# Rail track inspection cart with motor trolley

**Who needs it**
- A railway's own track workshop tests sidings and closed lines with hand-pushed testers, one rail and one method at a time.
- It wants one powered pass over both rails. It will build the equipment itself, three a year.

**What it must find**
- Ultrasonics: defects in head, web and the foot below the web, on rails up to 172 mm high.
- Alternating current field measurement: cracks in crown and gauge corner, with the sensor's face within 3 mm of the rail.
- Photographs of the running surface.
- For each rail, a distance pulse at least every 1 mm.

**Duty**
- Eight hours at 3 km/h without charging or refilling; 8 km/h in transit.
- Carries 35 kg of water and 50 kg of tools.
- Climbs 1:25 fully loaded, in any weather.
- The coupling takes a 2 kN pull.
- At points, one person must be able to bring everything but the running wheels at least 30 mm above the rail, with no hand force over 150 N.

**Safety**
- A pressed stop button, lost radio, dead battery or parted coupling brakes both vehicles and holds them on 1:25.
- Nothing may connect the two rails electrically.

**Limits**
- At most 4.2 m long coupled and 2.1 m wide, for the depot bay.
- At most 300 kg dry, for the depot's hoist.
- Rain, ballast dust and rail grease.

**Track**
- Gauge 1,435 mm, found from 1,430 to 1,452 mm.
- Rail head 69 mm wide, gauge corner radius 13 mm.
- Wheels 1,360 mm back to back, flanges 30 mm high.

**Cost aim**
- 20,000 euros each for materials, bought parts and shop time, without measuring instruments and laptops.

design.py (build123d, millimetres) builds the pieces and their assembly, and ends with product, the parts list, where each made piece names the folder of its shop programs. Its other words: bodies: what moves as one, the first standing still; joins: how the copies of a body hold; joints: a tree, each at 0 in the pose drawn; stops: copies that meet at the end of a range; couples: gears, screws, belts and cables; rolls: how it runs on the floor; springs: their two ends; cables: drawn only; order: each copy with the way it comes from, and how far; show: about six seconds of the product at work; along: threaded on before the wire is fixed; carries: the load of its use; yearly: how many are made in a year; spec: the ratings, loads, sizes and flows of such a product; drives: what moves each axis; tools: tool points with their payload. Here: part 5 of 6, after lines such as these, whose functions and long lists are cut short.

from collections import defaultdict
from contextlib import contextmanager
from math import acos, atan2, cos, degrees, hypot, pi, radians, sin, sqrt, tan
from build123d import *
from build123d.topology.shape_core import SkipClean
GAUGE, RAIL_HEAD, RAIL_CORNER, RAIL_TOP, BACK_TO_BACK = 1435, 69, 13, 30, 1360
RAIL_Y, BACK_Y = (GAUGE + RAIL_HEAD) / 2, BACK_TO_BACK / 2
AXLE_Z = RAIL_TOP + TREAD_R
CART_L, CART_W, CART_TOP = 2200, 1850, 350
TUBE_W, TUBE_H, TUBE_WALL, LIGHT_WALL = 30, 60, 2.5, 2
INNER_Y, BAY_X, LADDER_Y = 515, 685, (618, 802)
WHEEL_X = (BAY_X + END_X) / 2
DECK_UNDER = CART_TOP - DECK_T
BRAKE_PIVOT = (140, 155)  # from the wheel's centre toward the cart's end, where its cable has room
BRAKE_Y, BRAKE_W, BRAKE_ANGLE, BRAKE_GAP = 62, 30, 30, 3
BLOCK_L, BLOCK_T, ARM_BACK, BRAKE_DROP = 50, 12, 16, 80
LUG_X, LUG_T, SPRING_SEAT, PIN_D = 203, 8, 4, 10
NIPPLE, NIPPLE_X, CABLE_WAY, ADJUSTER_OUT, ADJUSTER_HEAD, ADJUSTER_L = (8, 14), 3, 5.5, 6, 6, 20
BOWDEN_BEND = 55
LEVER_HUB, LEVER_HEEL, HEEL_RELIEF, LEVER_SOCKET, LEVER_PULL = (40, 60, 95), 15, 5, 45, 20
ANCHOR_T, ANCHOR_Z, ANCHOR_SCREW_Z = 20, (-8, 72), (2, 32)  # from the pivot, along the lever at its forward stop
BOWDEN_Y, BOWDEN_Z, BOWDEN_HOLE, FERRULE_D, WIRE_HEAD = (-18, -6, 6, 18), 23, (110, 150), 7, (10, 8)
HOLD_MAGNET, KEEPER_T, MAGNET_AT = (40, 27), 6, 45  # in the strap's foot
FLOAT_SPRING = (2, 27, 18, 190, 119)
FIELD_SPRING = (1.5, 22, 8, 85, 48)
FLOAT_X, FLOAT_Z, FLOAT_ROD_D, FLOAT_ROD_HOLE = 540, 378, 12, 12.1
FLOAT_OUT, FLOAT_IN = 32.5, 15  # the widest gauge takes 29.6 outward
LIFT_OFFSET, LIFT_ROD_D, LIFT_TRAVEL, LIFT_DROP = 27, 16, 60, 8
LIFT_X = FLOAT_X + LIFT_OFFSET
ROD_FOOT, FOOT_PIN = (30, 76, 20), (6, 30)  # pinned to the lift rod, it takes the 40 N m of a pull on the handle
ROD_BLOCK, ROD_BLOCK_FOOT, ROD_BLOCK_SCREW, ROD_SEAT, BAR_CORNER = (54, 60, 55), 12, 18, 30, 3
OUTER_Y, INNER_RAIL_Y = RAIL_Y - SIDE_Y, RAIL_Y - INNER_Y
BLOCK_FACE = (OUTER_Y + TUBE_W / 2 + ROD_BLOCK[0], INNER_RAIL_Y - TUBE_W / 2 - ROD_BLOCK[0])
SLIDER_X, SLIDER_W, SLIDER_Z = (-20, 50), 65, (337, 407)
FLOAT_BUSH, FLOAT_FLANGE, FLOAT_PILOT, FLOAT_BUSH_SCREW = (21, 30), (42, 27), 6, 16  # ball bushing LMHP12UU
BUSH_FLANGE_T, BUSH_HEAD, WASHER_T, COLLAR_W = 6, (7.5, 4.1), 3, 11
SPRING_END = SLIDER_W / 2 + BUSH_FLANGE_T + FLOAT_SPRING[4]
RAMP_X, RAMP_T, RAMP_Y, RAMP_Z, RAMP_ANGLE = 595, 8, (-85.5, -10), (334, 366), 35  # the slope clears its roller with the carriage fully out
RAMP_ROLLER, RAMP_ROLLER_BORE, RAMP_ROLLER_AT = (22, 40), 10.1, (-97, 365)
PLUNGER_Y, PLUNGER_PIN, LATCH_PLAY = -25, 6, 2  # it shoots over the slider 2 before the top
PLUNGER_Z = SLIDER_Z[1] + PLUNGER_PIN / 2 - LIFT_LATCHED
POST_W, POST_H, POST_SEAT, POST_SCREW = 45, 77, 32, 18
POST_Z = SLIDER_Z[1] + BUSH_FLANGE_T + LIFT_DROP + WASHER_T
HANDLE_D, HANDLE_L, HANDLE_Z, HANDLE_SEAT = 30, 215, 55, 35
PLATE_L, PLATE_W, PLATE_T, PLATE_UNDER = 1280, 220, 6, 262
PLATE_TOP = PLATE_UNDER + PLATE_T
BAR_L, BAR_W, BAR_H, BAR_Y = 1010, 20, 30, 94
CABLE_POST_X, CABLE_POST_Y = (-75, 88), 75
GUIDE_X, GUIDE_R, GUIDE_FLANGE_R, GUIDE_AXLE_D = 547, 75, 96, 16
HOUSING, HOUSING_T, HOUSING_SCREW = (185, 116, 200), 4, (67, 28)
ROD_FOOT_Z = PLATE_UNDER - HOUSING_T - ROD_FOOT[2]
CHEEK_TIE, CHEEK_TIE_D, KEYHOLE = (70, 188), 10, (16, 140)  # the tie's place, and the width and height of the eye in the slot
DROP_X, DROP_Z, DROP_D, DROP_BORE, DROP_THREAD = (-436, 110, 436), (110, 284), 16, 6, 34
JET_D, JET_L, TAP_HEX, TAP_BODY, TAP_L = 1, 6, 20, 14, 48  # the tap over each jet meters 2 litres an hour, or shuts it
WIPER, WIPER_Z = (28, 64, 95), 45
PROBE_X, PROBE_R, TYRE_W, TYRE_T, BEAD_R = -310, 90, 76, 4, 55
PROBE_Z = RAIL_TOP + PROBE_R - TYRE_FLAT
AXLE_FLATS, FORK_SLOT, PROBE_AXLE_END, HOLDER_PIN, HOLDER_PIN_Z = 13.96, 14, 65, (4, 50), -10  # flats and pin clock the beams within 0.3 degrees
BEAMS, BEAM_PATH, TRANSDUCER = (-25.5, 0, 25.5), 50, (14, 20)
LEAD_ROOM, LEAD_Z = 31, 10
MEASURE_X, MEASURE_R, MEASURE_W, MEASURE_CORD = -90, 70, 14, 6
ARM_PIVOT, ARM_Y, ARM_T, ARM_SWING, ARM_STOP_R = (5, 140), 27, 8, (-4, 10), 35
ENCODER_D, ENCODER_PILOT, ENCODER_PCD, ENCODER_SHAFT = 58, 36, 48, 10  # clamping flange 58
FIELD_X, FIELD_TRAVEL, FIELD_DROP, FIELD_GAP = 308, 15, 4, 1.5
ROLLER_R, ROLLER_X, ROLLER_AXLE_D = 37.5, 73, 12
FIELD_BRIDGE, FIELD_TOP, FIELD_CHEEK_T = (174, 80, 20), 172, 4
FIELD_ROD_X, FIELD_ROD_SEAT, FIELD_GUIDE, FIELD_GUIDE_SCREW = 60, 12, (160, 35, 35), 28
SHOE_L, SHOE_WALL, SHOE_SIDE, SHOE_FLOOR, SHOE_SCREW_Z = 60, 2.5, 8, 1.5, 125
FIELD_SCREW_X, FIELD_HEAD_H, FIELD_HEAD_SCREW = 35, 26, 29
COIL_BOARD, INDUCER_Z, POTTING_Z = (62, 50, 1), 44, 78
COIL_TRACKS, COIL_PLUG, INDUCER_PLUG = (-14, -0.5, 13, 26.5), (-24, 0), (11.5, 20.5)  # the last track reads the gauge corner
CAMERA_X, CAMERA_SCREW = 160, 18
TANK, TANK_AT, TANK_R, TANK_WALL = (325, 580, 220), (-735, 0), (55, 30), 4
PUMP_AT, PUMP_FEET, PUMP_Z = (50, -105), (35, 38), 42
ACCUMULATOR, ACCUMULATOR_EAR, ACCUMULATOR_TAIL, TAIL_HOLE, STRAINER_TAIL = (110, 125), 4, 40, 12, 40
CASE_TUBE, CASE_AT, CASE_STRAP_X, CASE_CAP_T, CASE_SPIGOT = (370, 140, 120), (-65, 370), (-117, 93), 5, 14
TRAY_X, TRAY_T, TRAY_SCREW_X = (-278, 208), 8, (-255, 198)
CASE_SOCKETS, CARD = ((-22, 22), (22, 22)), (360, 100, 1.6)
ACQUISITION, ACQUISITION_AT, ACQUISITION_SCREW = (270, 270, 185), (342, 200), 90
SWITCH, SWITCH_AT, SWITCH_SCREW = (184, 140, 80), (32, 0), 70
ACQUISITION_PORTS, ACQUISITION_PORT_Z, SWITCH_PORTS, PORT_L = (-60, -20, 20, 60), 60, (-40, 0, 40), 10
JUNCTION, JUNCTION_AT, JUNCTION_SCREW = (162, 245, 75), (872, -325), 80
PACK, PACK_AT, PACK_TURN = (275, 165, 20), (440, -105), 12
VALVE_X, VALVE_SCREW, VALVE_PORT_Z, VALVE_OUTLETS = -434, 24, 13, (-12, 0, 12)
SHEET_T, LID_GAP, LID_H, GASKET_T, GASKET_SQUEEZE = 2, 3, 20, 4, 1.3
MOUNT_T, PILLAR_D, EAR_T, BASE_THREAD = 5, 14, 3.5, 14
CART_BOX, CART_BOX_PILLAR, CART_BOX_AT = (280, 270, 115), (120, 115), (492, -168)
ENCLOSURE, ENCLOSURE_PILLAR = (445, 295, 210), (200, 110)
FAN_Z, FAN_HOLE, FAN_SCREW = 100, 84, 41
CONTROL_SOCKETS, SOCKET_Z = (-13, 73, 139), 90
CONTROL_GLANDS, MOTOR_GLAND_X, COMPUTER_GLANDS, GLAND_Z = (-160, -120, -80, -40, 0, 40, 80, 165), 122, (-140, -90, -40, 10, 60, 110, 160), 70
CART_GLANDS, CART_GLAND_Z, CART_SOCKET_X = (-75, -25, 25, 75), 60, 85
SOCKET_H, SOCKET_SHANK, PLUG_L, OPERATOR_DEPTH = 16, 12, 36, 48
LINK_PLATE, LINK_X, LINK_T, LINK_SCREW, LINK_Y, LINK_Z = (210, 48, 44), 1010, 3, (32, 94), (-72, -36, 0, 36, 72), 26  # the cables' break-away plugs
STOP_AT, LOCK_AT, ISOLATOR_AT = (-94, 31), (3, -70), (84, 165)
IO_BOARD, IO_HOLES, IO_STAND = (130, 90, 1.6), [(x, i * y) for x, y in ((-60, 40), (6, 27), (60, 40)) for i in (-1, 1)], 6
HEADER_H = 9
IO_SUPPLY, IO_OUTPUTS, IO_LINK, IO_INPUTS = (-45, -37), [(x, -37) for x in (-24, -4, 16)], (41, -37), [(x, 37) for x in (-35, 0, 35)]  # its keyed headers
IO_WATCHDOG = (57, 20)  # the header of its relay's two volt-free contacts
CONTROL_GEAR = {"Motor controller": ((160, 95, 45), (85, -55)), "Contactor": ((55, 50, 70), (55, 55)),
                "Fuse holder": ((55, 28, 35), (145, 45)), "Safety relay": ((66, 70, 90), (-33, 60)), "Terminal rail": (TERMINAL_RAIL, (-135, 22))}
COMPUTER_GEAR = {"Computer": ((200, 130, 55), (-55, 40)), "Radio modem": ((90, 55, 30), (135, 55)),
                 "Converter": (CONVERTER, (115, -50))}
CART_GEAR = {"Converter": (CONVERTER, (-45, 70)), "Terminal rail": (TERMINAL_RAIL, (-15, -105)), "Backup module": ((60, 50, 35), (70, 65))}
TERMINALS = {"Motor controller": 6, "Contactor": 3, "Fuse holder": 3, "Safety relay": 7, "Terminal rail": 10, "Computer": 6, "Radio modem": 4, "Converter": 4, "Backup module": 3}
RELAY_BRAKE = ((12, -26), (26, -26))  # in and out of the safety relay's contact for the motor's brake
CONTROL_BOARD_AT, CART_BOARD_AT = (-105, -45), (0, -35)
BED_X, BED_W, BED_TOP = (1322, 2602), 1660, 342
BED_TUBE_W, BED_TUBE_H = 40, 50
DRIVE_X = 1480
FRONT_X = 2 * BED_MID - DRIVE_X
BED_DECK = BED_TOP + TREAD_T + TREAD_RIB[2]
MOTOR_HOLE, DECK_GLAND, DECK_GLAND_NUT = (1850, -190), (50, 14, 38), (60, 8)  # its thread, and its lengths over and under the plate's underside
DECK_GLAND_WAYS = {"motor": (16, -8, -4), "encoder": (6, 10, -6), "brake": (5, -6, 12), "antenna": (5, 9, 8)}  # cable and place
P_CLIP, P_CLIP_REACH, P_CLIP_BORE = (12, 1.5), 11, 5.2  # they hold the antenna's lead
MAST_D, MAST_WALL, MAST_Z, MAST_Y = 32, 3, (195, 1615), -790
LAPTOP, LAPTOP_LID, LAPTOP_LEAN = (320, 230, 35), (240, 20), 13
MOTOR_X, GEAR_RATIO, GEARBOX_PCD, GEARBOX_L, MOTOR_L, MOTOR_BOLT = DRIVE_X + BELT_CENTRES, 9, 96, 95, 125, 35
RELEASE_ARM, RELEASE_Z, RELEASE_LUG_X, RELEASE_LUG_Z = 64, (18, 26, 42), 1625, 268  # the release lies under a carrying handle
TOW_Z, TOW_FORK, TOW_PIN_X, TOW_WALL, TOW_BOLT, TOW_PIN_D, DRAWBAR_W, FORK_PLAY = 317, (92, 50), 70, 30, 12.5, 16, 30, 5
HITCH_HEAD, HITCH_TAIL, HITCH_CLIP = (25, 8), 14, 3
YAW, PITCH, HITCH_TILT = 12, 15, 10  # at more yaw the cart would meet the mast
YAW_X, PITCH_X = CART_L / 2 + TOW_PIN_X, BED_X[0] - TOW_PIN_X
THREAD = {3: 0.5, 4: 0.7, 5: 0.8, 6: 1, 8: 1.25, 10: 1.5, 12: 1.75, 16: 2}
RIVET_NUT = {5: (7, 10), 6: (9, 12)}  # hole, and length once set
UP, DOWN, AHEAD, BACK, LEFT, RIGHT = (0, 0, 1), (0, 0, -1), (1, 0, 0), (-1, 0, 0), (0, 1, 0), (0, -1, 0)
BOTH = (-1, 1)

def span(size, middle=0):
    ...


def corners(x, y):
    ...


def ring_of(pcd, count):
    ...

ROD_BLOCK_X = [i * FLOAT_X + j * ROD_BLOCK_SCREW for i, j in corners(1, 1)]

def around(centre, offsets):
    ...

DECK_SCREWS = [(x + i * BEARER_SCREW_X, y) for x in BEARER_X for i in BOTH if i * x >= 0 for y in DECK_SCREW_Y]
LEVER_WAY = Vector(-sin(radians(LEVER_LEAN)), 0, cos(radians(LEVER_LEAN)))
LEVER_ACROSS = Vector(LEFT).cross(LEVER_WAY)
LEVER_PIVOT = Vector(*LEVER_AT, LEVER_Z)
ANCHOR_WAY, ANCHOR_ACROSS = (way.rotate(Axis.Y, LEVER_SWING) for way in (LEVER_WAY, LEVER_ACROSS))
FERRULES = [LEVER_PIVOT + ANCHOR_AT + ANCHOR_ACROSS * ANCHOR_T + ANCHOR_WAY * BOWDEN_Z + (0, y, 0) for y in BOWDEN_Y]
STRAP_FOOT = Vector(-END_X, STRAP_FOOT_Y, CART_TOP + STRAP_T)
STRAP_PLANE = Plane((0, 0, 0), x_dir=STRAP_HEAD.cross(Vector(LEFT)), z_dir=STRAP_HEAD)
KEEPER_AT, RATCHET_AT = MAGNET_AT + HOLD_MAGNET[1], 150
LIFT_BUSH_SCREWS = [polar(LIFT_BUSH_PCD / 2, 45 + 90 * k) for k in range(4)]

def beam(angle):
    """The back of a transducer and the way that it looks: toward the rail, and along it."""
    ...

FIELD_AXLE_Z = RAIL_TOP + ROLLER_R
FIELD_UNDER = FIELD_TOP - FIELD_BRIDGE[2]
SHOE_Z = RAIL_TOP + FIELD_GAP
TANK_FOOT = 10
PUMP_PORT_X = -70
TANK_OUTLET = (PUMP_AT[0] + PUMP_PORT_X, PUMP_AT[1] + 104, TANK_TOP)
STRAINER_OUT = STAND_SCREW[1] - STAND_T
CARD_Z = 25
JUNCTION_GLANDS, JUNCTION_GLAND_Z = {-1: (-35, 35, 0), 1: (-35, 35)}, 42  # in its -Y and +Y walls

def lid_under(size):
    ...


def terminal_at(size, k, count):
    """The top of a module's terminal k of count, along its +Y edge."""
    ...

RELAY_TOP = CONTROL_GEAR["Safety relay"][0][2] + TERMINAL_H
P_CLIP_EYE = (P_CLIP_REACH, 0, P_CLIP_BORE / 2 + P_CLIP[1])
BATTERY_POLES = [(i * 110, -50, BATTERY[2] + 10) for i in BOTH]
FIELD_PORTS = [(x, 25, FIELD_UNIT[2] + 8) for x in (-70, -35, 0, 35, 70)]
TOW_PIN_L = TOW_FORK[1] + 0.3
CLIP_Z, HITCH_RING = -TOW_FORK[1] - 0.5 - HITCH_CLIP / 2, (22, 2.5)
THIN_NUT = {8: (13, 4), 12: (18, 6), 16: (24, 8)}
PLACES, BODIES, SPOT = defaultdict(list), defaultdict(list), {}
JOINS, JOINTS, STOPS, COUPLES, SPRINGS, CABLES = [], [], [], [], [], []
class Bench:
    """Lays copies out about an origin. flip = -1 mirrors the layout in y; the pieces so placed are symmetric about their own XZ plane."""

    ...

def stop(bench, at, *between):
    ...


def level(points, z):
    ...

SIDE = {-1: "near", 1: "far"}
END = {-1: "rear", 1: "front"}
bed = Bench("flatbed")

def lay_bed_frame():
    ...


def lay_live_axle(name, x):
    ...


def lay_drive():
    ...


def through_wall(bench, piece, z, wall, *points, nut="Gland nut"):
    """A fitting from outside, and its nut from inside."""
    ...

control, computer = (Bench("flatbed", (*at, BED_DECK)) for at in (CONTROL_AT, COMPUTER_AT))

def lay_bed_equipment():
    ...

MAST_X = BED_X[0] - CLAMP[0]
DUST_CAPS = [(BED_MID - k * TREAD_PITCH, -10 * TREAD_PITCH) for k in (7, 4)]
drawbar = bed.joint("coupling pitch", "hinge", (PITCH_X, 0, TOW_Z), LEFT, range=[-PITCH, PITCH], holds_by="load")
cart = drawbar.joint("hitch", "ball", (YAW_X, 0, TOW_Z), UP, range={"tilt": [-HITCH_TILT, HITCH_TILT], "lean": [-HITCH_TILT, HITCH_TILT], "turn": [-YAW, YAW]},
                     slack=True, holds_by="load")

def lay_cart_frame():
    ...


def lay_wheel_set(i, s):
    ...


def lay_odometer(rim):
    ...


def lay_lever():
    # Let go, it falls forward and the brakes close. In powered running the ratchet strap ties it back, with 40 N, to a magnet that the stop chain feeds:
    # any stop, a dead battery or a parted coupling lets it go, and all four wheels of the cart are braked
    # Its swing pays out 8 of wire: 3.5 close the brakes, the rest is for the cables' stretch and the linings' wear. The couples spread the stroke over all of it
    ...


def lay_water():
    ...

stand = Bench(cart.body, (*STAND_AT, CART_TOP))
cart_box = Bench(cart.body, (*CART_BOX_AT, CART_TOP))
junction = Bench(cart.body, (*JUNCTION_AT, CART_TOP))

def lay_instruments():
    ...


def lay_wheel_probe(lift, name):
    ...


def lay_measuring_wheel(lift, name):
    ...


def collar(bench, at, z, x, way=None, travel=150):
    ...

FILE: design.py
def lay_field_probe(lift, name):
    fixed = Bench(lift.body, lift.point((FIELD_X, 0, 0)), lift.flip)
    probe = fixed.joint(f"{name} field probe", "slide", (0, 0, PLATE_TOP), UP, range=[-FIELD_DROP, FIELD_TRAVEL], holds_by="load")  # sprung onto the rail with 48 N
    rods, half, seat, top = [i * FIELD_ROD_X for i in BOTH], FIELD_BRIDGE[1] / 2, PLATE_TOP - FIELD_SPRING[4], PLATE_TOP + FIELD_GUIDE[2]
    with fixed.group("field guide", UP, 60):
        guide = fixed.put("Field guide", (0, 0, PLATE_TOP))
        noses = fixed.put("Nose bush", *[(x, 0, PLATE_TOP) for x in rods], z=DOWN, travel=40, to=guide, join="press")
    fixed.screw("Cap screw M6x50", UP, *[(i * FIELD_GUIDE_SCREW, 0, top) for i in BOTH])
    fixed.put("Lock nut M6", *[(i * FIELD_GUIDE_SCREW, 0, PLATE_UNDER) for i in BOTH], z=DOWN, travel=15)
    with probe.group("field probe", DOWN, 160):
        probe.put("Field bridge", (0, 0, FIELD_UNDER))
        probe.put("Field rod", *[(x, 0, FIELD_TOP) for x in rods], travel=20)
        seats = [collar(probe, (x, 0, seat - COLLAR_W), UP, RIGHT) for x in rods]
        with probe.group("field head", UP, 160):
            probe.put("Field head", (0, 0, FIELD_TOP), x=LEFT)
            through_wall(probe, "Gland", UP, 4, (0, 0, FIELD_TOP + FIELD_HEAD_H))
        probe.screw("Cap screw M4x35", UP, *[(0, j * FIELD_HEAD_SCREW, FIELD_TOP + FIELD_HEAD_H) for j in BOTH])
        with probe.group("shoe", DOWN, 50):
            shoe = probe.put("Field shoe", (0, 0, SHOE_Z), x=LEFT)
            probe.put("Coil board", (0, 0, SHOE_Z + SHOE_FLOOR), x=LEFT, travel=130, to=shoe, join="glue")
            probe.put("Inducer", (0, 0, INDUCER_Z), x=LEFT, travel=130, to=shoe, join="glue")
            probe.put("Shoe potting", (0, 0, INDUCER_Z), x=LEFT, in_place="poured", to=shoe, join="glue")
        for j in BOTH:
            face = j * (half + FIELD_CHEEK_T)
            probe.put("Field cheek", (0, j * (half + FIELD_CHEEK_T / 2), FIELD_AXLE_Z), way=(0, j, 0), travel=30)
            probe.screw("Button screw M5x12", (0, j, 0), *[(i * FIELD_SCREW_X, face, FIELD_UNDER + FIELD_BRIDGE[2] / 2) for i in BOTH])
            probe.screw("Tapping screw 4.2x13", (0, j, 0), (0, face, SHOE_SCREW_Z))
        for i in BOTH:
            at = (i * ROLLER_X, 0, FIELD_AXLE_Z)
            with probe.group("roller", (i, 0, 0), 80):
                probe.joint(f"{name} {END[i]} roller", "hinge", at, LEFT).put("Field roller", at, z=LEFT)
                probe.put("Roller axle", at, z=LEFT, travel=90)
        for j in BOTH:
            probe.screw("Button screw M5x12", (0, j, 0), *[(i * ROLLER_X, j * (half + FIELD_CHEEK_T), FIELD_AXLE_Z) for i in BOTH])
        for x in rods:
            fixed.spring(fixed.put("Field spring", (x, 0, seat), travel=110), (x, 0, PLATE_TOP), probe, (x, 0, seat))
    tops = [collar(probe, (x, 0, top + FIELD_DROP), UP, RIGHT, travel=30) for x in rods]
    stop(probe, -FIELD_DROP, tops[0], guide)
    stop(probe, FIELD_TRAVEL, seats[0], noses[0])


def lay_carriage(s):
    name, fixed = SIDE[s], Bench(cart.body, (0, s * RAIL_Y, 0), -s)
    # Each spring presses a guide wheel's flange on the gauge corner, with 19 to 43 N over the travel
    sway = fixed.joint(f"{name} float", "slide", (FLOAT_X, 0, FLOAT_Z), fixed.way(LEFT), range=[-FLOAT_OUT, FLOAT_IN], holds_by="load")
    lift = sway.joint(f"{name} lift", "slide", (LIFT_X, 0, FLOAT_Z), UP, range=[-LIFT_DROP, LIFT_TRAVEL])
    with fixed.group("carriage", UP, 420):
        plate = lift.put("Carriage plate", (0, 0, PLATE_UNDER))
        bars = lift.put("Carriage bar", *[(0, j * BAR_Y, PLATE_TOP + BAR_H) for j in BOTH], to=plate, join="weld")
        lift.put("Ramp plate", *[(i * (RAMP_X + RAMP_T / 2), 0, PLATE_TOP) for i in BOTH], x=LEFT, to=plate, join="weld")
        lift.put("Encoder bracket", (ARM_PIVOT[0], ARM_Y + ARM_T, ARM_PIVOT[1]), way=DOWN, to=plate, join="weld")
        for i in BOTH:
            for j, bar in zip(BOTH, bars):
                lift.put("Bar plug", (i * BAR_L / 2, j * BAR_Y, PLATE_TOP + BAR_H / 2), z=(i, 0, 0), travel=15, to=bar, join="press")
        lift.put("Cable bush", (FIELD_X, 0, PLATE_UNDER), z=DOWN, travel=15, to=plate, join="press")
        lay_wheel_probe(lift, name)
        lay_measuring_wheel(lift, name)
        lay_field_probe(lift, name)
        lift.put("Camera", (CAMERA_X, 0, PLATE_UNDER), way=DOWN, travel=240)
        lift.screw("Button screw M6x16", UP, *[(CAMERA_X, j * CAMERA_SCREW, PLATE_TOP) for j in BOTH])
        lift.put("Cable post", *[(x, CABLE_POST_Y, PLATE_TOP) for x in CABLE_POST_X], travel=40)
        for x, tip in zip(DROP_X, ("Wiper", "Nozzle", "Wiper")):
            with lift.group("water outlet", DOWN, 260):
                lift.put("Drop tube", (x, 0, DROP_Z[0]))
                lift.put(tip, (x, 0, WIPER_Z), way=DOWN, travel=40)
                lift.put("Thin nut M16", (x, 0, PLATE_UNDER - THIN_NUT[DROP_D][1]), travel=35)
            lift.put("Jet tap", (x, 0, PLATE_TOP), x=RIGHT, travel=40)
        for i in BOTH:
            out, x, rod_x = (i, 0, 0), i * FLOAT_X, i * LIFT_X
            for along in (AHEAD, BACK):
                lift.put("Guide cheek", (i * GUIDE_X, 0, PLATE_UNDER), z=DOWN, x=along, travel=240)
            bolts = around((i * GUIDE_X, 0), corners(*HOUSING_SCREW))
            lift.screw("Button screw M8x20", DOWN, *level(bolts, PLATE_UNDER - HOUSING_T))
            lift.put("Lock nut M8", *level(bolts, PLATE_TOP), travel=15)
            with lift.group("lift rod", DOWN, 400):
                lift.put("Rod foot", (rod_x, 0, ROD_FOOT_Z))
                guide = lift.put("Lift rod", (rod_x, 0, ROD_FOOT_Z), x=LEFT, travel=30)
                lift.put("Foot pin", (rod_x, 0, ROD_FOOT_Z + ROD_FOOT[2] / 2), z=out, travel=35, to=guide, join="press")
            lift.screw("Button screw M8x25", UP, *[(rod_x, j * HOUSING_SCREW[1], PLATE_TOP) for j in BOTH])
            tie = Vector(i * (GUIDE_X - CHEEK_TIE[0]), 0, CHEEK_TIE[1])
            lift.put("Cheek tie", tie, z=LEFT, way=DOWN)
            for j in BOTH:
                lift.screw("Button screw M5x12", (0, j, 0), tie + (0, j * HOUSING[1] / 2, 0))
            at = (i * GUIDE_X, 0, RAIL_TOP + GUIDE_R)
            with lift.group("guide wheel", DOWN, 160):
                lift.joint(f"{name} {END[i]} guide wheel", "hinge", at, LEFT).put("Guide wheel", at, z=LEFT)
                lift.put("Guide axle", at, z=LEFT, travel=120)
            for j in BOTH:
                lift.screw("Button screw M8x20", (0, j, 0), (at[0], j * HOUSING[1] / 2, at[2]), washer="Washer M8")
            low = lift.put("Stop washer", (rod_x, 0, PLATE_TOP), travel=190, to=guide, join="press")
            with fixed.group("float", UP, 130):
                slider, under_head = sway.put("Slider", (x, 0, SLIDER_Z[0]), x=out), BUSH_FLANGE_T - BUSH_HEAD[1]
                bushings, lift_bushings = [], []
                for z, j in zip(SLIDER_Z, BOTH):
                    lift_bushings.append(sway.put("Lift bushing", (rod_x, 0, z), z=(0, 0, j), travel=40))
                    sway.screw("Cap screw M4x12", (0, 0, j), *level(around((rod_x, 0), LIFT_BUSH_SCREWS), z + j * under_head))
                    bushings.append(sway.put("Float bushing", (x, j * SLIDER_W / 2, FLOAT_Z), z=(0, j, 0), x=UP, travel=20))
                    sway.screw("Cap screw M4x12", (0, j, 0), *[(x, j * (SLIDER_W / 2 + under_head), FLOAT_Z + k * FLOAT_BUSH_SCREW) for k in BOTH])
                fixed.put("Float rod", (x, BLOCK_FACE[0] - ROD_SEAT, FLOAT_Z), z=LEFT, travel=200)
                ends = [(x, y, FLOAT_Z) for y in (SPRING_END - FLOAT_SPRING[4], SPRING_END)]
                sway.spring(fixed.put("Float spring", ends[0], z=LEFT, travel=170), ends[0], fixed, ends[1])
                seat = fixed.put("Spring guide", (x, BLOCK_FACE[1], FLOAT_Z), z=RIGHT, way=LEFT, travel=130)
                blocks = [fixed.put("Rod block" if i > 0 else "Slot block", (x, y, CART_TOP), x=(0, -j, 0), way=(0, j, 0), travel=40) for y, j in zip((OUTER_Y, INNER_RAIL_Y), BOTH)]
                cheek = Vector(x + i * ROD_BLOCK[1] / 2, *RAMP_ROLLER_AT)
                with fixed.group("ramp roller", out, 20):
                    fixed.put("Roller screw", cheek, z=out)
                    fixed.joint(f"{name} {END[i]} ramp roller", "hinge", cheek, AHEAD).put("Ramp roller", cheek + Vector(out) * 0.3, z=out, way=-Vector(out), travel=60)
            at = (i * (RAMP_X + RAMP_T), PLUNGER_Y, PLUNGER_Z)
            lift.put("Plunger body", at, z=out, travel=20)
            latch = lift.put("Plunger pin", at, z=out, with_last=True)
            high = lift.put("Stop washer", (rod_x, 0, POST_Z - WASHER_T), travel=50, to=guide, join="press")
            with lift.group("handle", UP, 50):
                post = lift.put("Handle post", (rod_x, 0, POST_Z), x=LEFT)
                y, z = POST_W / 2 - HANDLE_SEAT, POST_Z + HANDLE_Z
                grip = lift.put("Lift handle", (rod_x, y, z), z=LEFT, travel=45, to=post, join="glue")
                lift.put("Handle leg", (rod_x, y + HANDLE_L, z), x=LEFT, way=LEFT, travel=30, to=grip, join="glue")
            lift.screw("Cap screw M6x45", RIGHT, (rod_x, -POST_W / 2, POST_Z + POST_SCREW))
    fixed.screw("Cap screw M6x25", UP, *[(x, y, CART_TOP + ROD_BLOCK_FOOT) for x in ROD_BLOCK_X for y in (OUTER_Y, INNER_RAIL_Y)])
    next(joint for joint in JOINTS if joint["name"] == lift.body)["holds_by"] = [latch, slider]
    stop(sway, -FLOAT_OUT, bushings[0], blocks[0])
    stop(sway, FLOAT_IN, bushings[1], seat)
    stop(lift, -LIFT_DROP, high, lift_bushings[1])
    stop(lift, LIFT_TRAVEL, low, lift_bushings[0])

def lay_cart():
    lay_cart_frame()
    fork = cart.put("Tow fork", (CART_L / 2, 0, TOW_Z), way=AHEAD, travel=30)
    cart.screw("Cap screw M8x50", BACK, *[(CART_L / 2 - TUBE_W, j * TOW_BOLT, TOW_Z) for j in BOTH], washer="Wide washer M8")
    rims = [lay_wheel_set(i, s) for i, s in corners(1, 1)]
    lay_odometer(rims[-1])
    cart.put("Rear deck", (0, 0, DECK_UNDER), travel=50)
    cart.put("Front deck", (0, 0, DECK_UNDER), travel=50)
    cart.screw("Sunk screw M6x25", UP, *level(DECK_SCREWS, CART_TOP))
    lay_lever()
    lay_water()
    lay_instruments()
    for s in BOTH:
        lay_carriage(s)
    along = {"z": STRAP_PLANE.z_dir, "x": STRAP_PLANE.x_dir}
    cart.put("Anchor loop", STRAP_FOOT, in_place="tied", to="End rail-1", join="tie")
    magnet = cart.put("Hold magnet", STRAP_FOOT + STRAP_PLANE.z_dir * MAGNET_AT, **along, travel=30)
    cart.put("Keeper", STRAP_FOOT + STRAP_PLANE.z_dir * KEEPER_AT, **along, travel=30, to=magnet, join="magnet")
    cart.put("Ratchet", STRAP_FOOT + STRAP_PLANE.z_dir * RATCHET_AT, **along)
    cart.put("Ratchet strap", STRAP_FOOT, in_place="tied")
    return fork


def lay_out():
    lay_bed_frame()
    fork = bed.put("Tow fork", (BED_X[0], 0, TOW_Z), z=LEFT, x=BACK, way=BACK, travel=30)
    bed.screw("Cap screw M8x60", AHEAD, *[(BED_X[0] + BED_TUBE_W, 0, TOW_Z + j * TOW_BOLT) for j in BOTH], washer="Wide washer M8")
    lay_bed_equipment()
    lay_live_axle("drive axle", DRIVE_X)
    lay_live_axle("front axle", FRONT_X)
    lay_drive()
    with drawbar.group("drawbar", BACK, 80):
        bar = drawbar.put("Drawbar", (YAW_X, 0, TOW_Z))
        drawbar.put("Coupling bush", (PITCH_X, 0, TOW_Z), z=LEFT, travel=40, to=bar, join="press")
    bed.put("Coupling pin", (PITCH_X, -TOW_FORK[1] / 2, TOW_Z), z=LEFT, way=RIGHT, travel=70)
    bed.put("Clip 12", (PITCH_X, TOW_PIN_L - TOW_FORK[1] / 2 + 0.05, TOW_Z), z=LEFT, way=BACK, travel=30)
    with cart.group("cart", BACK, 300):
        cart_fork = lay_cart()
    top = TOW_Z + TOW_FORK[1] / 2
    pin = cart.put("Hitch pin", (YAW_X, 0, top), x=BACK, travel=70, to=cart_fork, join="rests")
    cart.put("Hitch clip", (YAW_X, 0, top + CLIP_Z), x=LEFT, way=LEFT, travel=40, to=pin, join="clamp")
    for end in BOTH:
        stop(drawbar, end * PITCH, bar, fork)
        STOPS.append({"joint": "hitch.turn", "at": end * YAW, "between": [bar, cart_fork]})


lay_out()


# ---------------------------------------------------------------- cables and hoses

SHEATH, PLUS, SIGNAL, PROBE_LEAD, ORANGE, HOSE = "black rubber", "red rubber", "grey rubber", "#2b3a9c rubber", "#d9691e rubber", "#d9d6cc rubber"
LYING = CART_TOP + 6


def cable(d, finish, *way):
    """way: a bench, then points on it; a point may end in the direction that the cable has there."""
    stations = []
    for item in way:
        if isinstance(item, Bench):
            bench = item
        else:
            stations.append([bench.body, bench.point(item[:3]), *map(bench.way, item[3:])])
    for before, here, after in zip(stations, stations[1:], stations[2:]):
        if len(here) == 2:
            come, go = (here[1] - before[1]).normalized(), (after[1] - here[1]).normalized()
            rise = 4 * come.Z * go.Z / (come.Z + go.Z) if come.Z * go.Z > 0 else 0  # level at its lowest and highest
            here.append(Vector(come.X + go.X, come.Y + go.Y, rise).normalized())
    CABLES.append({"d": d, "finish": finish, "through": stations})


def leave(at, out, gland=26):
    """Out of a case through the gland at that point of its wall."""
    return [(*(Vector(at) + Vector(out) * along), out) for along in (-10, gland)]


def enter(at, out):
    return [(*point, -Vector(way)) for *point, way in leave(at, out)[::-1]]


def terminals(gear, name):
    size, (x, y) = gear[name]
    return [Vector(x, y, SHEET_T + MOUNT_T) + terminal_at(size, k, TERMINALS[name]) for k in range(TERMINALS[name])]


def board_terminals(at, *ports):
    return level(around(at, ports), SHEET_T + MOUNT_T + IO_STAND + IO_BOARD[2] + HEADER_H)


def jumper(bench, start, end, top, d=4, finish=SIGNAL):
    """An arch from one upright terminal to another."""
    middle = (Vector(start) + Vector(end)) / 2
    cable(d, finish, bench, (*start, UP), (middle.X, middle.Y, top), (*end, DOWN))


def lead_of(copy, at, way):
    """Where a cable leaves a placed copy, given in that copy's own coordinates."""
    body, place = SPOT[copy]
    start, ahead = ((place * Pos(point)).position for point in (at, Vector(at) + way))
    return Bench(body), (*start, ahead - start)


def lead_to(copy, at, way):
    bench, (*point, out) = lead_of(copy, at, way)
    return bench, (*point, -out)


def acquisition_port(side, k):
    return ACQUISITION_AT[0] + side * (ACQUISITION[0] / 2 + PORT_L), ACQUISITION_AT[1] + ACQUISITION_PORTS[k], CART_TOP + ACQUISITION_PORT_Z, (-side, 0, 0)


def switch_port(side, k):
    return SWITCH_AT[0] + side * (SWITCH[0] / 2 + PORT_L), SWITCH_AT[1] + SWITCH_PORTS[k], CART_TOP + SWITCH[2] / 2, (-side, 0, 0)


def cart_gland(side, k):
    return (side * CART_BOX[0] / 2, CART_GLANDS[k], CART_GLAND_Z), (side, 0, 0)


def junction_lead(side, k):
    x = JUNCTION_GLANDS[side][k]
    return junction, (x, side * 20, 30, (0, side, 0)), *leave((x, side * JUNCTION[1] / 2, JUNCTION_GLAND_Z), (0, side, 0))


def backward(*way):
    """A run on one bench, turned round."""
    return way[0], *[(*point, -Vector(out)) for *point, out in way[:0:-1]]


def link_socket(k, way=BACK):
    """The back of break-away socket k."""
    return cart, (LINK_X + LINK_T - SOCKET_SHANK, LINK_Y[k], CART_TOP + LINK_Z, way)


def across_coupling(k):
    """From break-away plug k to the trolley, with slack for yaw and pitch."""
    y = 14 * k - 42
    return (cart, (LINK_X + LINK_T + SOCKET_H + PLUG_L, LINK_Y[k], CART_TOP + LINK_Z, AHEAD), drawbar, (PITCH_X - 30, (y + LINK_Y[k]) / 2, 415),
            bed, (BED_X[0] + 70, y, 372, (1, 0, -0.35)))


def through_deck(name):
    """Down through that cable's way in the deck gland."""
    (_, x, y), (_, above, below) = DECK_GLAND_WAYS[name], DECK_GLAND
    return [(MOTOR_HOLE[0] + x, MOTOR_HOLE[1] + y, BED_TOP + z, DOWN) for z in (above, -below)]


def through_clip(k, way):
    _, (*eye, _) = lead_of(f"Cable clip-{k}", P_CLIP_EYE, LEFT)
    return [(*(Vector(eye) + Vector(way) * along), way) for along in span(P_CLIP[0])]


def wire_trolley():
    controller, contactor, fuse, relay, rail = (terminals(CONTROL_GEAR, name) for name in CONTROL_GEAR)
    supply, link, fan, watchdog = board_terminals(CONTROL_BOARD_AT, IO_SUPPLY, IO_LINK, IO_OUTPUTS[0], IO_WATCHDOG)
    brake_in, brake_out = level(around(CONTROL_GEAR["Safety relay"][1], RELAY_BRAKE), SHEET_T + MOUNT_T + RELAY_TOP)
    minus, to_cart, to_computer, data_in, stop_in, plus, to_brake, to_encoder, to_motor = (((x, ENCLOSURE[1] / 2, GLAND_Z), LEFT) for x in (*CONTROL_GLANDS, MOTOR_GLAND_X))
    data_out, to_field, to_laptop, network, stop_out, feed, radio = (((x, -ENCLOSURE[1] / 2, GLAND_Z), RIGHT) for x in COMPUTER_GLANDS)
    isolator, under_lid = ENCLOSURE[0] / 2 - OPERATOR_DEPTH, lid_under(ENCLOSURE) + SHEET_T - OPERATOR_DEPTH
    fan_lead = (12 - ENCLOSURE[0] / 2, -46, FAN_Z, LEFT)

    # Traction: battery, isolator, fuse, contactor, controller, motor
    cable(8, PLUS, *lead_of("Battery top-1", BATTERY_POLES[1], UP), control, (48, 254, 241), (40, 218, 200, DOWN), (40, 216, 112, DOWN), *enter(*plus), (50, 100, 112),
          (105, 90, 163), (isolator, ISOLATOR_AT[0] + 5, ISOLATOR_AT[1], AHEAD))
    cable(8, PLUS, control, (isolator, ISOLATOR_AT[0] - 5, ISOLATOR_AT[1], BACK), (150, 64, 130), (*fuse[2], DOWN))
    cable(8, PLUS, control, (*fuse[1], UP), (143, 52, 105), (108, 61, 138), (*contactor[2], DOWN))
    jumper(control, contactor[1], controller[2], 122, 8, PLUS)
    cable(8, SHEATH, *lead_of("Battery top-1", BATTERY_POLES[0], UP), control, (-162, 254, 241), (-160, 218, 200, DOWN), (-160, 216, 112, DOWN), *enter(*minus), (-150, 80, 105),
          (-90, -5, 140), (5, -18, 115), (*controller[1], DOWN))
    cable(16, SHEATH, control, (*controller[4], UP), (MOTOR_GLAND_X, 36, 112), *leave(*to_motor, 31), bed, *through_deck("motor"), (1830, -160, 225),
          (1790, -115, 172), *lead_to("Motor stator-1", (62, 0, 95), AHEAD))
    cable(6, SHEATH, control, (*controller[5], UP), (172, 15, 90), (176, 80, 76), *leave(*to_encoder), bed, *through_deck("encoder"), (1852, -140, 220),
          (1790, -22, 168), *lead_to("Motor encoder-1", (28, 0, 12), AHEAD))
    cable(5, SHEATH, control, (*controller[3], UP), (66, -18, 95), (8, 18, 129), (*brake_in, DOWN))
    cable(5, SHEATH, control, (*brake_out, UP), (15, 57, 129), (57, 105, 92), *leave(*to_brake), (92, 235, 66), (128, 268, 56), bed, *through_deck("brake"),
          (1835, -128, 235), (1775, -56, 170), *lead_to("Motor brake-1", (0, 41, 24), LEFT))
    cable(5, SHEATH, *lead_of("Motor brake-1", (RELEASE_ARM, 0, RELEASE_Z[1]), UP), *lead_of("Motor brake-1", (RELEASE_ARM, 0, 50), UP), bed, (1655, 250, 245), (RELEASE_LUG_X, 600, RELEASE_LUG_Z, LEFT),
          *lead_to("Release handle-1", (0, 0, -12), DOWN))  # the brake's hand release, a Bowden cable

    # Auxiliaries and the stop chain
    cable(6, PLUS, control, (*fuse[0], UP), (108, 42, 82), (60, 16, 142), (-40, 5, 100), (*rail[9], DOWN))
    jumper(control, controller[1], rail[8], 100, 6, SHEATH)
    jumper(control, rail[0], supply, 80, 6)
    jumper(control, rail[7], relay[0], 132)
    jumper(control, relay[4], rail[1], 178)
    jumper(control, relay[5], contactor[0], 125)
    cable(4, SIGNAL, control, (*watchdog, UP), (-45, -15, 105), (-22, 45, 140), (*relay[6], DOWN))
    jumper(control, link, controller[0], 90, 2.5)
    cable(4, SIGNAL, control, (*fan, UP), (-150, -95, 75), (-200, -80, 100), fan_lead)
    cable(4, PLUS, control, (*STOP_AT, under_lid, DOWN), (-70, 60, 142), (*relay[1], DOWN))
    cable(4, PLUS, control, (*LOCK_AT, under_lid, DOWN), (-15, 10, 140), (*relay[2], DOWN))
    for k, x in enumerate(CONTROL_SOCKETS):
        cable(5, SIGNAL, control, (x, SOCKET_SHANK - ENCLOSURE[1] / 2, SOCKET_Z, LEFT), (x - 50, -85, 88 + 12 * k), (-90, -25, 88 + 12 * k), (*rail[4 + k], DOWN))
    plugs = [(x, -ENCLOSURE[1] / 2 - SOCKET_H - PLUG_L, SOCKET_Z, RIGHT) for x in CONTROL_SOCKETS[::2]]
    cable(6, SHEATH, control, plugs[0], (30, -250, 45), (150, -275, 4), (300, -200, 4), (385, 55, 4), (520, 180, 14), *lead_to("Laptop-2", (-LAPTOP[0] / 2, 30, 17), BACK))
    cable(6, SHEATH, control, plugs[1], (185, -235, 60), (330, -120, 14), (440, -60, 20), (540, 20, 130), (660, 105, 160), *lead_to("Field panel-1", FIELD_PORTS[4], UP))
    for x, at in zip(CONTROL_SOCKETS[::2], DUST_CAPS):
        cable(3, SHEATH, control, (x - 13, -ENCLOSURE[1] / 2 - 2, SOCKET_Z, (-1, -0.3, -0.5)), bed, (*at, BED_DECK + 20, (-1, 0, -0.8)))

    # Computer case
    unit, modem, converter = (terminals(COMPUTER_GEAR, name) for name in COMPUTER_GEAR)
    cable(8, SHEATH, control, (*rail[3], UP), (-128, 62, 78), (-92, 108, 72), *leave(*to_computer), bed, (1650, -228, 385), (1775, -216, 354), (1816, -130, 352), (1830, 60, 352), (1800, 190, 400),
          computer, *enter(*feed), (120, -70, 78), (*converter[2], DOWN))
    jumper(computer, converter[0], unit[5], 112, 5)
    jumper(computer, converter[3], modem[3], 88)
    jumper(computer, unit[4], modem[0], 120)
    cable(4, SIGNAL, computer, (*converter[1], UP), (40, -55, 62), (-170, -85, 62), (-212, -75, 92), fan_lead)
    cable(6, SHEATH, computer, (*unit[2], UP), (-65, 40, 112), (-42, -80, 82), *leave(*to_laptop), (30, -225, 95), (190, -200, 180), (215, -130, 232), *lead_to("Laptop-1", (LAPTOP[0] / 2, 0, 17), AHEAD))
    cable(5, SHEATH, computer, (*modem[2], UP), (150, 20, 100), (160, -80, 76), *leave(*radio), bed, (1860, 150, 365), (1880, -60, 380), (1866, -140, 394), *through_deck("antenna"),
          (1882, -225, 268), *through_clip(1, RIGHT), *through_clip(2, RIGHT), (1830, -560, 282), (1690, -520, 275), *through_clip(4, BACK), (1400, -540, 280), *through_clip(3, RIGHT),
          (1300, -695, 245), (1272, -730, 170), (1285, -765, 150), (MAST_X, MAST_Y, MAST_Z[0], UP), (MAST_X, MAST_Y, MAST_Z[1] - 400, UP))
    cable(6, ORANGE, computer, (*unit[1], UP), (-100, 40, 112), (-90, -80, 82), *leave(*to_field), bed, (1540, 170, 362), (1420, 90, 351), (1368, -20, 351), (1380, -420, 351), (1390, -600, 351),
          (1470, -700, 351), (1650, -770, 351), (1800, -785, 351), (2076, -700, 351), (2280, -600, 351), (2350, -480, 440), (2350, -375, 515), *lead_to("Field panel-1", FIELD_PORTS[3], UP))

    # From the computer case to the control case: the drive's data line, and the radio's stop contacts
    cable(6, SHEATH, computer, (*unit[0], UP), (-139, 40, 112), (-140, -80, 82), *leave(*data_out), bed, (1490, 150, 385), (1445, 0, 388), (1440, -170, 385), (1490, -207, 380), (1600, -212, 392),
          control, *enter(*data_in), (-62, 106, 74), (-84, 66, 80), (-80, 0, 62), (-66, -56, 52), (*link, DOWN))
    cable(6, SHEATH, computer, (*modem[1], UP), (105, 30, 98), (64, -80, 80), *leave(*stop_out), bed, (1700, 190, 375), (1520, 70, 380), (1452, -30, 398), (1447, -168, 398), (1492, -203, 392),
          (1635, -206, 408), control, *enter(*stop_in), (6, 108, 105, UP), (-12, 97, 127), (*relay[3], DOWN))

    # To the cart: supply with the coupling loop and the holding magnet's pair, network, the two field probes, and their distance pulses
    cable(10, SHEATH, *across_coupling(0), (1432, -90, 360), (1448, -200, 362), (1512, -226, 386), control, *enter(*to_cart), (-129, 104, 75), (-154, 66, 86), (*rail[2], DOWN))
    cable(8, SHEATH, *across_coupling(1), (1440, -8, 354), (1520, 42, 352), (1670, 170, 360), computer, *enter(*network), (4, -80, 82), (-28, 40, 112), (*unit[3], DOWN))
    for k, d in enumerate((8, 8, 5)):
        y = 14 * k - 14
        cable(d, SHEATH, *across_coupling(k + 2), (1500, y + 14, 364), (1900, y + 10, 362), (2080, y - 210, 400), (2180 + 32 * k, 10 * k - 305, 495 + 12 * k), *lead_to("Field panel-1", FIELD_PORTS[k], UP))
    cable(1.5, SIGNAL, *lead_of("Hitch pin-1", (HITCH_RING[0], -sum(HITCH_RING), HITCH_HEAD[1] / 2), RIGHT), cart, (YAW_X - 18, 60, TOW_Z), *lead_to("Hitch clip-1", (43.5, 10, 0), AHEAD))  # lanyard


def wire_deck():
    converter, rail, backup = (terminals(CART_GEAR, name) for name in CART_GEAR)
    supply, link = board_terminals(CART_BOARD_AT, IO_SUPPLY, IO_LINK)
    cable(10, SHEATH, *link_socket(0), (935, -100, 382), *backward(*junction_lead(1, 1)))
    cable(8, SHEATH, *link_socket(1), (850, -22, LYING), (400, 0, LYING), (220, 0, 385), switch_port(1, 1))
    cable(5, SHEATH, *link_socket(4), (880, 90, 382), (690, 165, 400), acquisition_port(1, 1))
    cable(5, SHEATH, *lead_of("Hold magnet-1", (-HOLD_MAGNET[0] / 2, 0, 12), BACK), cart, (-990, 556, 330), (-900, 530, 278), (-700, 330, 296), (-300, 0, 298), (300, -330, 296), (720, -470, 292),
          (800, -530, 280), (860, -575, 310), (872, -555, 372), *backward(*junction_lead(-1, 2)))
    cable(6, SHEATH, *junction_lead(1, 0), cart, (800, -90, 400), (680, 90, 400), acquisition_port(1, 0))
    cable(8, SHEATH, *junction_lead(-1, 0), cart, (790, -505, 378), (745, -450, 365), (735, -300, 400), cart_box, *enter(*cart_gland(1, 0)), (92, -40, 80), (88, 40, 92), (*backup[2], DOWN))
    cable(6, SHEATH, *junction_lead(-1, 1), cart, (860, -525, 372), (740, -490, LYING), (640, -400, LYING), (330, -370, LYING), (230, -200, 372), (200, -60, 390), switch_port(1, 0))
    cable(6, SHEATH, cart, (*switch_port(1, 2)[:3], AHEAD), (170, 68, 395), (165, 112, 405), acquisition_port(-1, 0))
    cable(6, SHEATH, *lead_of("Instrument battery-1", (PACK[0] / 2, 0, 14), AHEAD), cart, (660, -100, 490), (690, -260, 470), (630, -400, 430), cart_box,
          (CART_SOCKET_X, -CART_BOX[1] / 2 - SOCKET_H - PLUG_L, GLAND_Z, LEFT))
    cable(5, SIGNAL, cart_box, (CART_SOCKET_X, SOCKET_SHANK - CART_BOX[1] / 2, GLAND_Z, LEFT), (76, -60, 98), (70, 40, 90), (*backup[1], DOWN))
    jumper(cart_box, backup[0], rail[9], 102, 5, PLUS)
    jumper(cart_box, rail[6], converter[3], 100, 5)
    jumper(cart_box, converter[0], rail[3], 100, 5)
    cable(3, SIGNAL, cart_box, (*rail[1], UP), (-49, -86, 58), (*supply, DOWN))
    cable(2.5, SIGNAL, cart_box, (*rail[7], UP), (27, -85, 64), (*link, DOWN))
    cable(6, SHEATH, cart_box, (*rail[0], UP), (-92, -86, 70), *leave(*cart_gland(-1, 0)), cart, (275, -215, 425), (250, -50, 450), (175, 60, 465), (145, 140, 440), acquisition_port(-1, 1))
    pump, odometer = board_terminals(CART_BOARD_AT, IO_OUTPUTS[0], IO_INPUTS[0])
    cable(5, SHEATH, *lead_of("Pump switch-1", (-122, 0, PUMP_Z), BACK), cart, (-860, -150, 612), (-860, -285, 570), (-825, -315, 440), (-740, -335, 362), (-620, -320, 420), (-500, -240, LYING),
          (-200, -235, LYING), (180, -220, 362), cart_box, *enter(*cart_gland(-1, 1)), (-55, -55, 58), (*pump, DOWN))
    cable(5, ORANGE, *lead_of("Odometer-1", (-29, 0, 23), BACK), cart, (815, 760, 372), (790, 650, 380), (830, 490, LYING), (950, 455, LYING), (1000, 410, LYING), (910, 375, LYING),
          (750, 320, 372), (720, 50, 420), (705, -65, 414), cart_box, *enter(*cart_gland(1, 3)), (10, 25, 66), (*odometer, DOWN))
    # Each hose is pushed over its tail and clipped there; it is drawn only up to the tail's tip
    floor = (*TANK_OUTLET[:2], TANK_FOOT + TANK_WALL + 8)
    cable(10, HOSE, *lead_of("Tank-1", floor, UP), *lead_of("Tank-1", TANK_OUTLET, UP), *lead_to("Pump head-1", (PUMP_PORT_X, 48, PUMP_Z), LEFT))
    cable(12, HOSE, *lead_of("Pump head-1", (PUMP_PORT_X, -48, PUMP_Z), RIGHT), cart, (-745, -285, 590), (-690, -350, 470), (-600, -375, 366), (-470, -310, 366), (-425, -170, 445),
          *lead_to("Strainer-1", (0, -25, 0), RIGHT))
    cable(12, HOSE, *lead_of("Strainer-1", (0, STRAINER_OUT, -STRAINER_TAIL), DOWN), *lead_to("Accumulator-1", (0, 0, ACCUMULATOR_TAIL), UP))


def wire_carriage(s):
    name, k = SIDE[s], (s + 1) // 2
    deck, lift = Bench(cart.body, flip=s), Bench(f"{name} lift", (0, s * RAIL_Y, 0), -s)
    axle, case = Bench(f"{name} probe slide", lift.point((PROBE_X, 0, PROBE_Z)), -s), Bench(cart.body, (CASE_AT[0], s * CASE_AT[1], CART_TOP + TRAY_T), s)
    probe, valve = Bench(f"{name} field probe", lift.point((FIELD_X, 0, 0)), -s), f"Water valve-{k + 1}"
    output, counter = board_terminals(CART_BOARD_AT, IO_OUTPUTS[k + 1], IO_INPUTS[2 - k])

    # Ultrasonics: transducers, pulser card, acquisition unit
    wall = -CASE_TUBE[0] / 2 - CASE_CAP_T
    inboard, outboard = [(wall - SOCKET_H - PLUG_L, y, CASE_TUBE[2] / 2 + z, BACK) for y, z in CASE_SOCKETS]
    for _, y, z, _ in (inboard, outboard):
        cable(4, SIGNAL, case, (wall + SOCKET_SHANK, y, z, AHEAD), (-130, y, CARD_Z + 12, DOWN))
    cable(4, SHEATH, case, outboard, deck, (-350, 430, 450), (-300, 540, 470), lift, (-205, 70, 362), (-200, 45, PLATE_TOP, DOWN), (-225, 75, 180), (-280, 100, 128), axle, (0, PROBE_AXLE_END + 2, 0, RIGHT), (0, LEAD_Z + 7, 0, RIGHT))
    for back, way in map(beam, BEAMS):
        down, along, _ = back + way * 4
        bend = [(along / 4, LEAD_Z + 2, -19, (along, 0, -15)), (0.8 * along, LEAD_Z + 3, 1.5 - down, (along, 0, -8))] if along else []
        cable(1.5, SHEATH, axle, (0, LEAD_Z + 7, 0, RIGHT), (0, LEAD_Z + 2, -5.5, DOWN), (0, LEAD_Z + 2, -13, DOWN), *bend, (along, TRANSDUCER[0] / 2, -down, RIGHT))
    run = [(-300, 265, 378), (-50, 265, 372), (120, 262, 405)] if k else [(-300, 200, 385), (-50, 175, 362), (140, 130, 410), (170, -40, 445), (150, -165, 455)]
    cable(6, SHEATH, case, inboard, deck, (-350, 310, 430), *run, cart, acquisition_port(-1, 2 + k))

    # Field probe, camera and encoder
    board, sole = f"Coil board-{k + 1}", SHOE_Z + SHOE_FLOOR + COIL_BOARD[2]
    cable(2, PLUS, *lead_of(board, (*INDUCER_PLUG, COIL_BOARD[2]), UP), *lead_of(board, (*INDUCER_PLUG, INDUCER_Z - SHOE_Z - SHOE_FLOOR), UP))
    run = [(400, 520, 410), (520, 420, 362), (700, 290, LYING), (860, 300, LYING), (965, 230, LYING), (918, 110, 364), (940, 45, 370)] if k else [
        (290, -560, 400), (250, -440, 375), (205, -290, 410), (280, -30, 410), (420, 30, LYING), (680, 70, LYING), (780, 230, 366), (900, 245, 366), (895, 140, LYING), (860, 60, 364), (920, 2, 370)]
    cable(8, PROBE_LEAD, probe, (0, COIL_PLUG[0], sole, UP), (0, COIL_PLUG[0], POTTING_Z, UP), (0, 0, FIELD_UNDER, UP), (0, 0, FIELD_TOP + FIELD_HEAD_H + 26, UP), lift, (FIELD_X, 0, PLATE_TOP + FIELD_GUIDE[2], UP), (FIELD_X, 55, 395),
          cart, *run, *link_socket(2 + k, AHEAD))
    run = [(165, 300, LYING), (60, 235, LYING), (-125, 225, LYING), (-180, 150, 364), (-150, 70, 384)] if k else [(165, 300, 372), (60, 150, LYING), (-90, 120, 366), (-125, 65, 385)]
    cable(6, SHEATH, *lead_of(f"Camera-{k + 1}", (0, 0, 16), UP), lift, (CAMERA_X + 15, 40, 360), deck, (200, 560, 410), (170, 450, 368), *run, cart, switch_port(-1, 2 * k))
    run = [(450, 390, LYING), (620, 250, 368), (745, 20, 390), (725, -115, 408)] if k else [(400, 335, LYING), (640, 335, 366), (715, 270, 385), (705, 205, 408)]
    cable(5, SHEATH, *lead_of(f"Encoder-{k + 1}", (-ENCODER_D / 2 - 10, 0, 33), BACK), lift, (-172, 58, 160), (-175, 48, PLATE_TOP, UP), (-160, 75, 365), deck, (-50, 560, 405), (140, 480, 360), *run,
          cart_box, *enter(*cart_gland(1, 1 + k)), (80 - 35 * k, 22 * k - 10, 58), (*counter, DOWN))

    # Water
    run = [(-390, 250, LYING), (-260, 100, LYING), (-190, -95, LYING), (180, -100, 362)] if k else [(-385, 300, LYING), (-200, 270, LYING), (140, 270, 364), (250, 160, 395)]
    cable(5, SHEATH, *lead_of(valve, (0, 0, 54), UP), deck, (-415, 450, 440), *run, cart_box, *enter(*cart_gland(-1, 2 + k)), (20 * k - 45, 20 * k - 35, 64), (*output, DOWN))
    run = [(-545, 65, 455), (-515, 250, 385)] if k else [(-300, 30, 455), (-310, 170, 420), (-425, 340, 385)]
    cable(12, HOSE, *lead_of("Strainer-1", (-58 * s, STRAINER_OUT, 0), (-s, 0, 0)), deck, *run, *lead_to(valve, (0, -30, VALVE_PORT_Z), RIGHT))
    loop = [deck, (-385, 600, 400), (-370, 520, 480), (-365, 330, 490), (-240, 150, 420), (-90, 110, 500), (80, 120, 520), (215, 170, 450), (265, 290, 470), (390, 370, 520), (465, 470, 450), lift, (440, 110, 400)]
    runs = [lift, (-442, 70, 385)], [lift, (-385, 135, 375), (-75, 95, 345), (65, 45, 365)], [lift, (-370, 150, 400), (88, 100, 402), (385, 45, 375)] if k else loop
    for x, outlet, run in zip(DROP_X, VALVE_OUTLETS, runs):
        cable(10, HOSE, deck, (VALVE_X + outlet, INNER_Y + 30, CART_TOP + VALVE_PORT_Z, LEFT), *run, (x, 0, PLATE_TOP + TAP_L, DOWN))


def wire_brakes():
    """Four Bowden cables from the lever, through the deck, to the brake arms. Their bare wires at both ends are drawn as thick as the casing"""
    z = AXLE_Z + BRAKE_PIVOT[1] - BRAKE_DROP
    through_hub = [LEVER_PIVOT + LEVER_WAY * LEVER_PULL + LEVER_ACROSS * u for u in (-LEVER_HUB[0] / 2, LEVER_HUB[0] / 2 - 2)]
    for y, ferrule, (i, s) in zip(BOWDEN_Y, FERRULES, ((-1, -1), (1, -1), (1, 1), (-1, 1))):
        deck, lug, wheel_y = Bench(cart.body, flip=s), i * (WHEEL_X + LUG_X), BACK_Y + BRAKE_Y
        head, out, home = lug + i * (LUG_T + ADJUSTER_OUT + ADJUSTER_HEAD), (i, 0, 0), (-i, 0, 0)
        run = [(200, 150 * s + 60, 282), (700, 420, 280)] if i > 0 else [(30, 150 * s + 70, 280), (-300, 360, 280), (-700, 470, 275)]
        loop = [(i * 980, 585, 258), (head, wheel_y - 2 * BOWDEN_BEND, z, out), (head + i * BOWDEN_BEND, wheel_y - BOWDEN_BEND, z, LEFT), (head, wheel_y, z, home)]
        cable(5, SHEATH, Bench("brake lever"), *[(p.X, p.Y + y, p.Z, LEVER_ACROSS) for p in through_hub], cart, (*(ferrule - ANCHOR_ACROSS * ANCHOR_T), ANCHOR_ACROSS), (*(ferrule + ANCHOR_ACROSS * 26), ANCHOR_ACROSS),
              (BOWDEN_HOLE[0], BOWDEN_HOLE[1] + 0.65 * y, DECK_UNDER, DOWN), deck, *run, *loop, (lug, wheel_y, z, home),
              Bench(f"{SIDE[s]} {END[i]} brake", flip=s), (i * (WHEEL_X + BRAKE_PIVOT[0] + NIPPLE_X + NIPPLE[0] / 2), wheel_y, z, home))


wire_trolley()
wire_deck()
for side in BOTH:
    wire_carriage(side)
wire_brakes()

# ---------------------------------------------------------------- what is made and what is bought

PIECES = {}


def made(material, finish, *names, **more):
    for name in names:
        PIECES[name] = {"folder": name.lower().replace(" ", "_"), "material": material, "finish": finish, **more}


def bought(what, material, *parts, **more):
    """One article; parts: (name, finish, grams) and, where it has any, its threads."""
    for name, finish, grams, *threads in parts:
        PIECES[name] = {"bought": what, "material": material, "finish": finish, "grams": grams, **({"threads": threads} if threads else {}), **more}


def thread(d, at, way, length, pitch=None, male=False):
    return {"male": male, "d": d, "pitch": pitch or THREAD[d], "from": at, "to": Vector(at) + Vector(way) * length}


def threads(d, points, z, way, length):
    return [thread(d, (x, y, z), way, length) for x, y in points]


def radial(d, z, bore, outside):
    return thread(d, (bore / 2, 0, z), AHEAD, (outside - bore) / 2)


ALLOY, SECTION, SHEET, STEEL, STAINLESS = "aluminium 6061-T6", "aluminium 6063-T6", "aluminium 5052-H32", "steel C45", "stainless steel 303"
ACETAL, YELLOW, CREAM, BLUE, AMBER = "acetal (POM)", "#e6a70f paint", "#deddd2 paint", "#1f56a8 plastic", "#c9831c plastic"
BLACK, GREY, WHITE, RED = "black plastic", "grey plastic", "white plastic", "#c0281e plastic"

made(SECTION, "aluminium", "Side rail", "End rail", "Inner rail", "Deck bearer", "Middle bearer", "Tow strut", "Centre strut", "Bay bar", "Ladder rail", "Rear ladder rail", "Ladder sleeve",
     "End sleeve", "Carriage bar")
made(SECTION, YELLOW, "Bed side", "Bed end", "Bed sleeve", "Bed bearer", "Bed handle")
made(SECTION, CREAM, "Instrument case")
made(SECTION, "grey paint", "Lift handle")
made(ALLOY, YELLOW, "Wheel leg", "Motor plate", "Guard plate", "Mast lug", "Corner lug", "Release lug")
made(ALLOY, "aluminium", "Brake lug", "Brake arm", "Lever hub", "Lever anchor", "Axle hanger", "Hub cap", "Bearing spacer", "Wheel spacer", "Tow fork", "Carriage plate", "Tilt plate",
     "Tilt foot", "Ramp plate", "Probe spacer", "Tilt post", "Tilt saddle", "Rod foot", "Cheek tie", "Encoder bracket", "Encoder arm", "Field cheek", "Field bridge", "Field guide", "Enclosure pillar", "Cart pillar")
made(ALLOY, "black paint", "Rod block", "Slot block", "Slider", "Handle post", "Mast clamp", "Measuring wheel")
made("aluminium A356", "aluminium", "Wheel")
made(SHEET, "aluminium", "Guide cheek", "Fork cheek", "Lever bracket", "Unit shim", "Control plate", "Computer plate", "Cart plate")
made(SHEET, CREAM, "Control case", "Control lid", "Computer case", "Computer lid", "Cart case", "Cart lid")
made(SHEET, YELLOW, "Valve stand")
made(SHEET, "black paint", "Belt guard", "Link plate")
made(STEEL, "chrome", "Live axle")
made(STEEL, "zinc steel", "Wheel axle", "Drawbar", "Coupling pin")
made("alloy steel 42CrMo4", "grey paint", "Brake lever")
made(STAINLESS, "stainless steel", "Brake pin", "Lever pin", "Guide axle", "Roller axle", "Probe axle")
made("hardened shaft steel", "chrome", "Float rod", "Lift rod")
made(STAINLESS, "stainless steel", "Field rod", threads=[thread(8, (0, 0, -3), DOWN, FIELD_ROD_SEAT, male=True)])
made(ALLOY, "aluminium", "Drop tube", threads=[thread(DROP_D, (0, 0, z), way, DROP_THREAD, male=True) for z, way in ((0, UP), (DROP_Z[1] - DROP_Z[0], DOWN))])

made("stainless steel 304", "stainless steel", "Float spring", "Field spring", "Arm spring", "Probe spring")
made("spring steel", "zinc steel", "Brake spring")
made("phenolic laminate", "#5a3a22 plastic", "Drive hub", "Insulating bush")
made(ACETAL, WHITE, "Nose bush", "Field roller")
made(ACETAL, BLACK, "Spring guide", "Ramp roller", "Instrument tray")
made(ACETAL, BLUE, "Guide wheel")
made(ACETAL, BLUE, "Nozzle", "Wiper", threads=[thread(DROP_D, (0, 0, WIPER[2]), DOWN, DROP_THREAD)])
made(ACETAL, AMBER, "Probe hub", "Bead ring")
made("PVC", WHITE, "Mast")
made("plywood", "#4a3230 paint", "Rear deck", "Front deck")
made("PA12", BLUE, "Field shoe", "Field head")
made("PA12", GREY, "Socket cap", "Blind cap", "Handle leg", "Transducer holder")
made("PA12", AMBER, "Odometer mount")
made("foam", "black rubber", "Enclosure gasket", "Cart gasket")
made("rubber EPDM", "black rubber", "Stop washer")
made("FR4", "green", "IO board", "Coil board")
PIECES["Field bridge"]["threads"] = threads(8, [(i * FIELD_ROD_X, 0) for i in BOTH], 0, UP, FIELD_BRIDGE[2])

# Screws without a lock nut go in with thread-locking compound, and water threads with sealant; neither is a piece
STANDARDS = {"Cap screw": "ISO4762", "Button screw": "ISO7380", "Sunk screw": "ISO10642", "Set screw": "ISO4026", "Tapping screw": "TAPPING",
             "Lock nut": "ISO7040", "Thin nut": "ISO4035", "Washer": "ISO7089", "Nylon washer": "NYLON", "Clip": "DIN6799"}
for name in PLACES:
    kind, _, size = name.rpartition(" ")
    if kind in STANDARDS:
        PIECES[name] = {"bought": f"{STANDARDS[kind]} {size}"}
for ring in ("inner", "outer"):  # all are sealed and greased for life (2RS)
    PIECES[f"Wheel bearing {ring}"] = {"bought": "BEARING 6205"}
    PIECES[f"Probe bearing {ring}"] = {"bought": "BEARING 6004"}
PIECES["Measuring tyre"] = {"bought": f"ORING {2 * (MEASURE_R - MEASURE_CORD)}x{MEASURE_CORD}"}

for m, (_, length) in RIVET_NUT.items():
    bought(f"blind rivet nut M{m}, knurled, flush head", STAINLESS, (f"Rivet nut M{m}", "stainless steel", 2 * m - 8.5, thread(m, (0, 0, 0), UP, length)))
bought("wide washer ISO 7093 M8", STAINLESS, ("Wide washer M8", "stainless steel", 6))
bought("heavy washer DIN 7349 M16, 17 x 40 x 6", "steel", ("Washer M16", "zinc steel", 48))
bought("insulating washer M24, 25 x 44 x 3, epoxy glass laminate G10", "FR4", ("Insulating washer", "#8a9a5b plastic", 6))

# Tread plate, junction box, tank and the axle's pulley are bought cut and drilled to these drawings

# Drive
bought("brushless motor 24 V 500 W 3000 rpm with encoder and spring brake with cable release", "steel", ("Motor stator", "black paint", 2600), ("Motor rotor", "steel", 1100),
       ("Motor brake", "black paint", 900), ("Motor encoder", BLACK, 90))
bought("planetary gearbox 9:1, size 80, sealed", "steel",
       ("Gearbox case", "aluminium", 1500, *threads(8, ring_of(GEARBOX_PCD, 4), 0, UP, 14), *threads(5, corners(MOTOR_BOLT, MOTOR_BOLT), GEARBOX_L, DOWN, 14)),
       ("Gearbox output", "steel", 900), ("Gearbox input", "steel", 350))
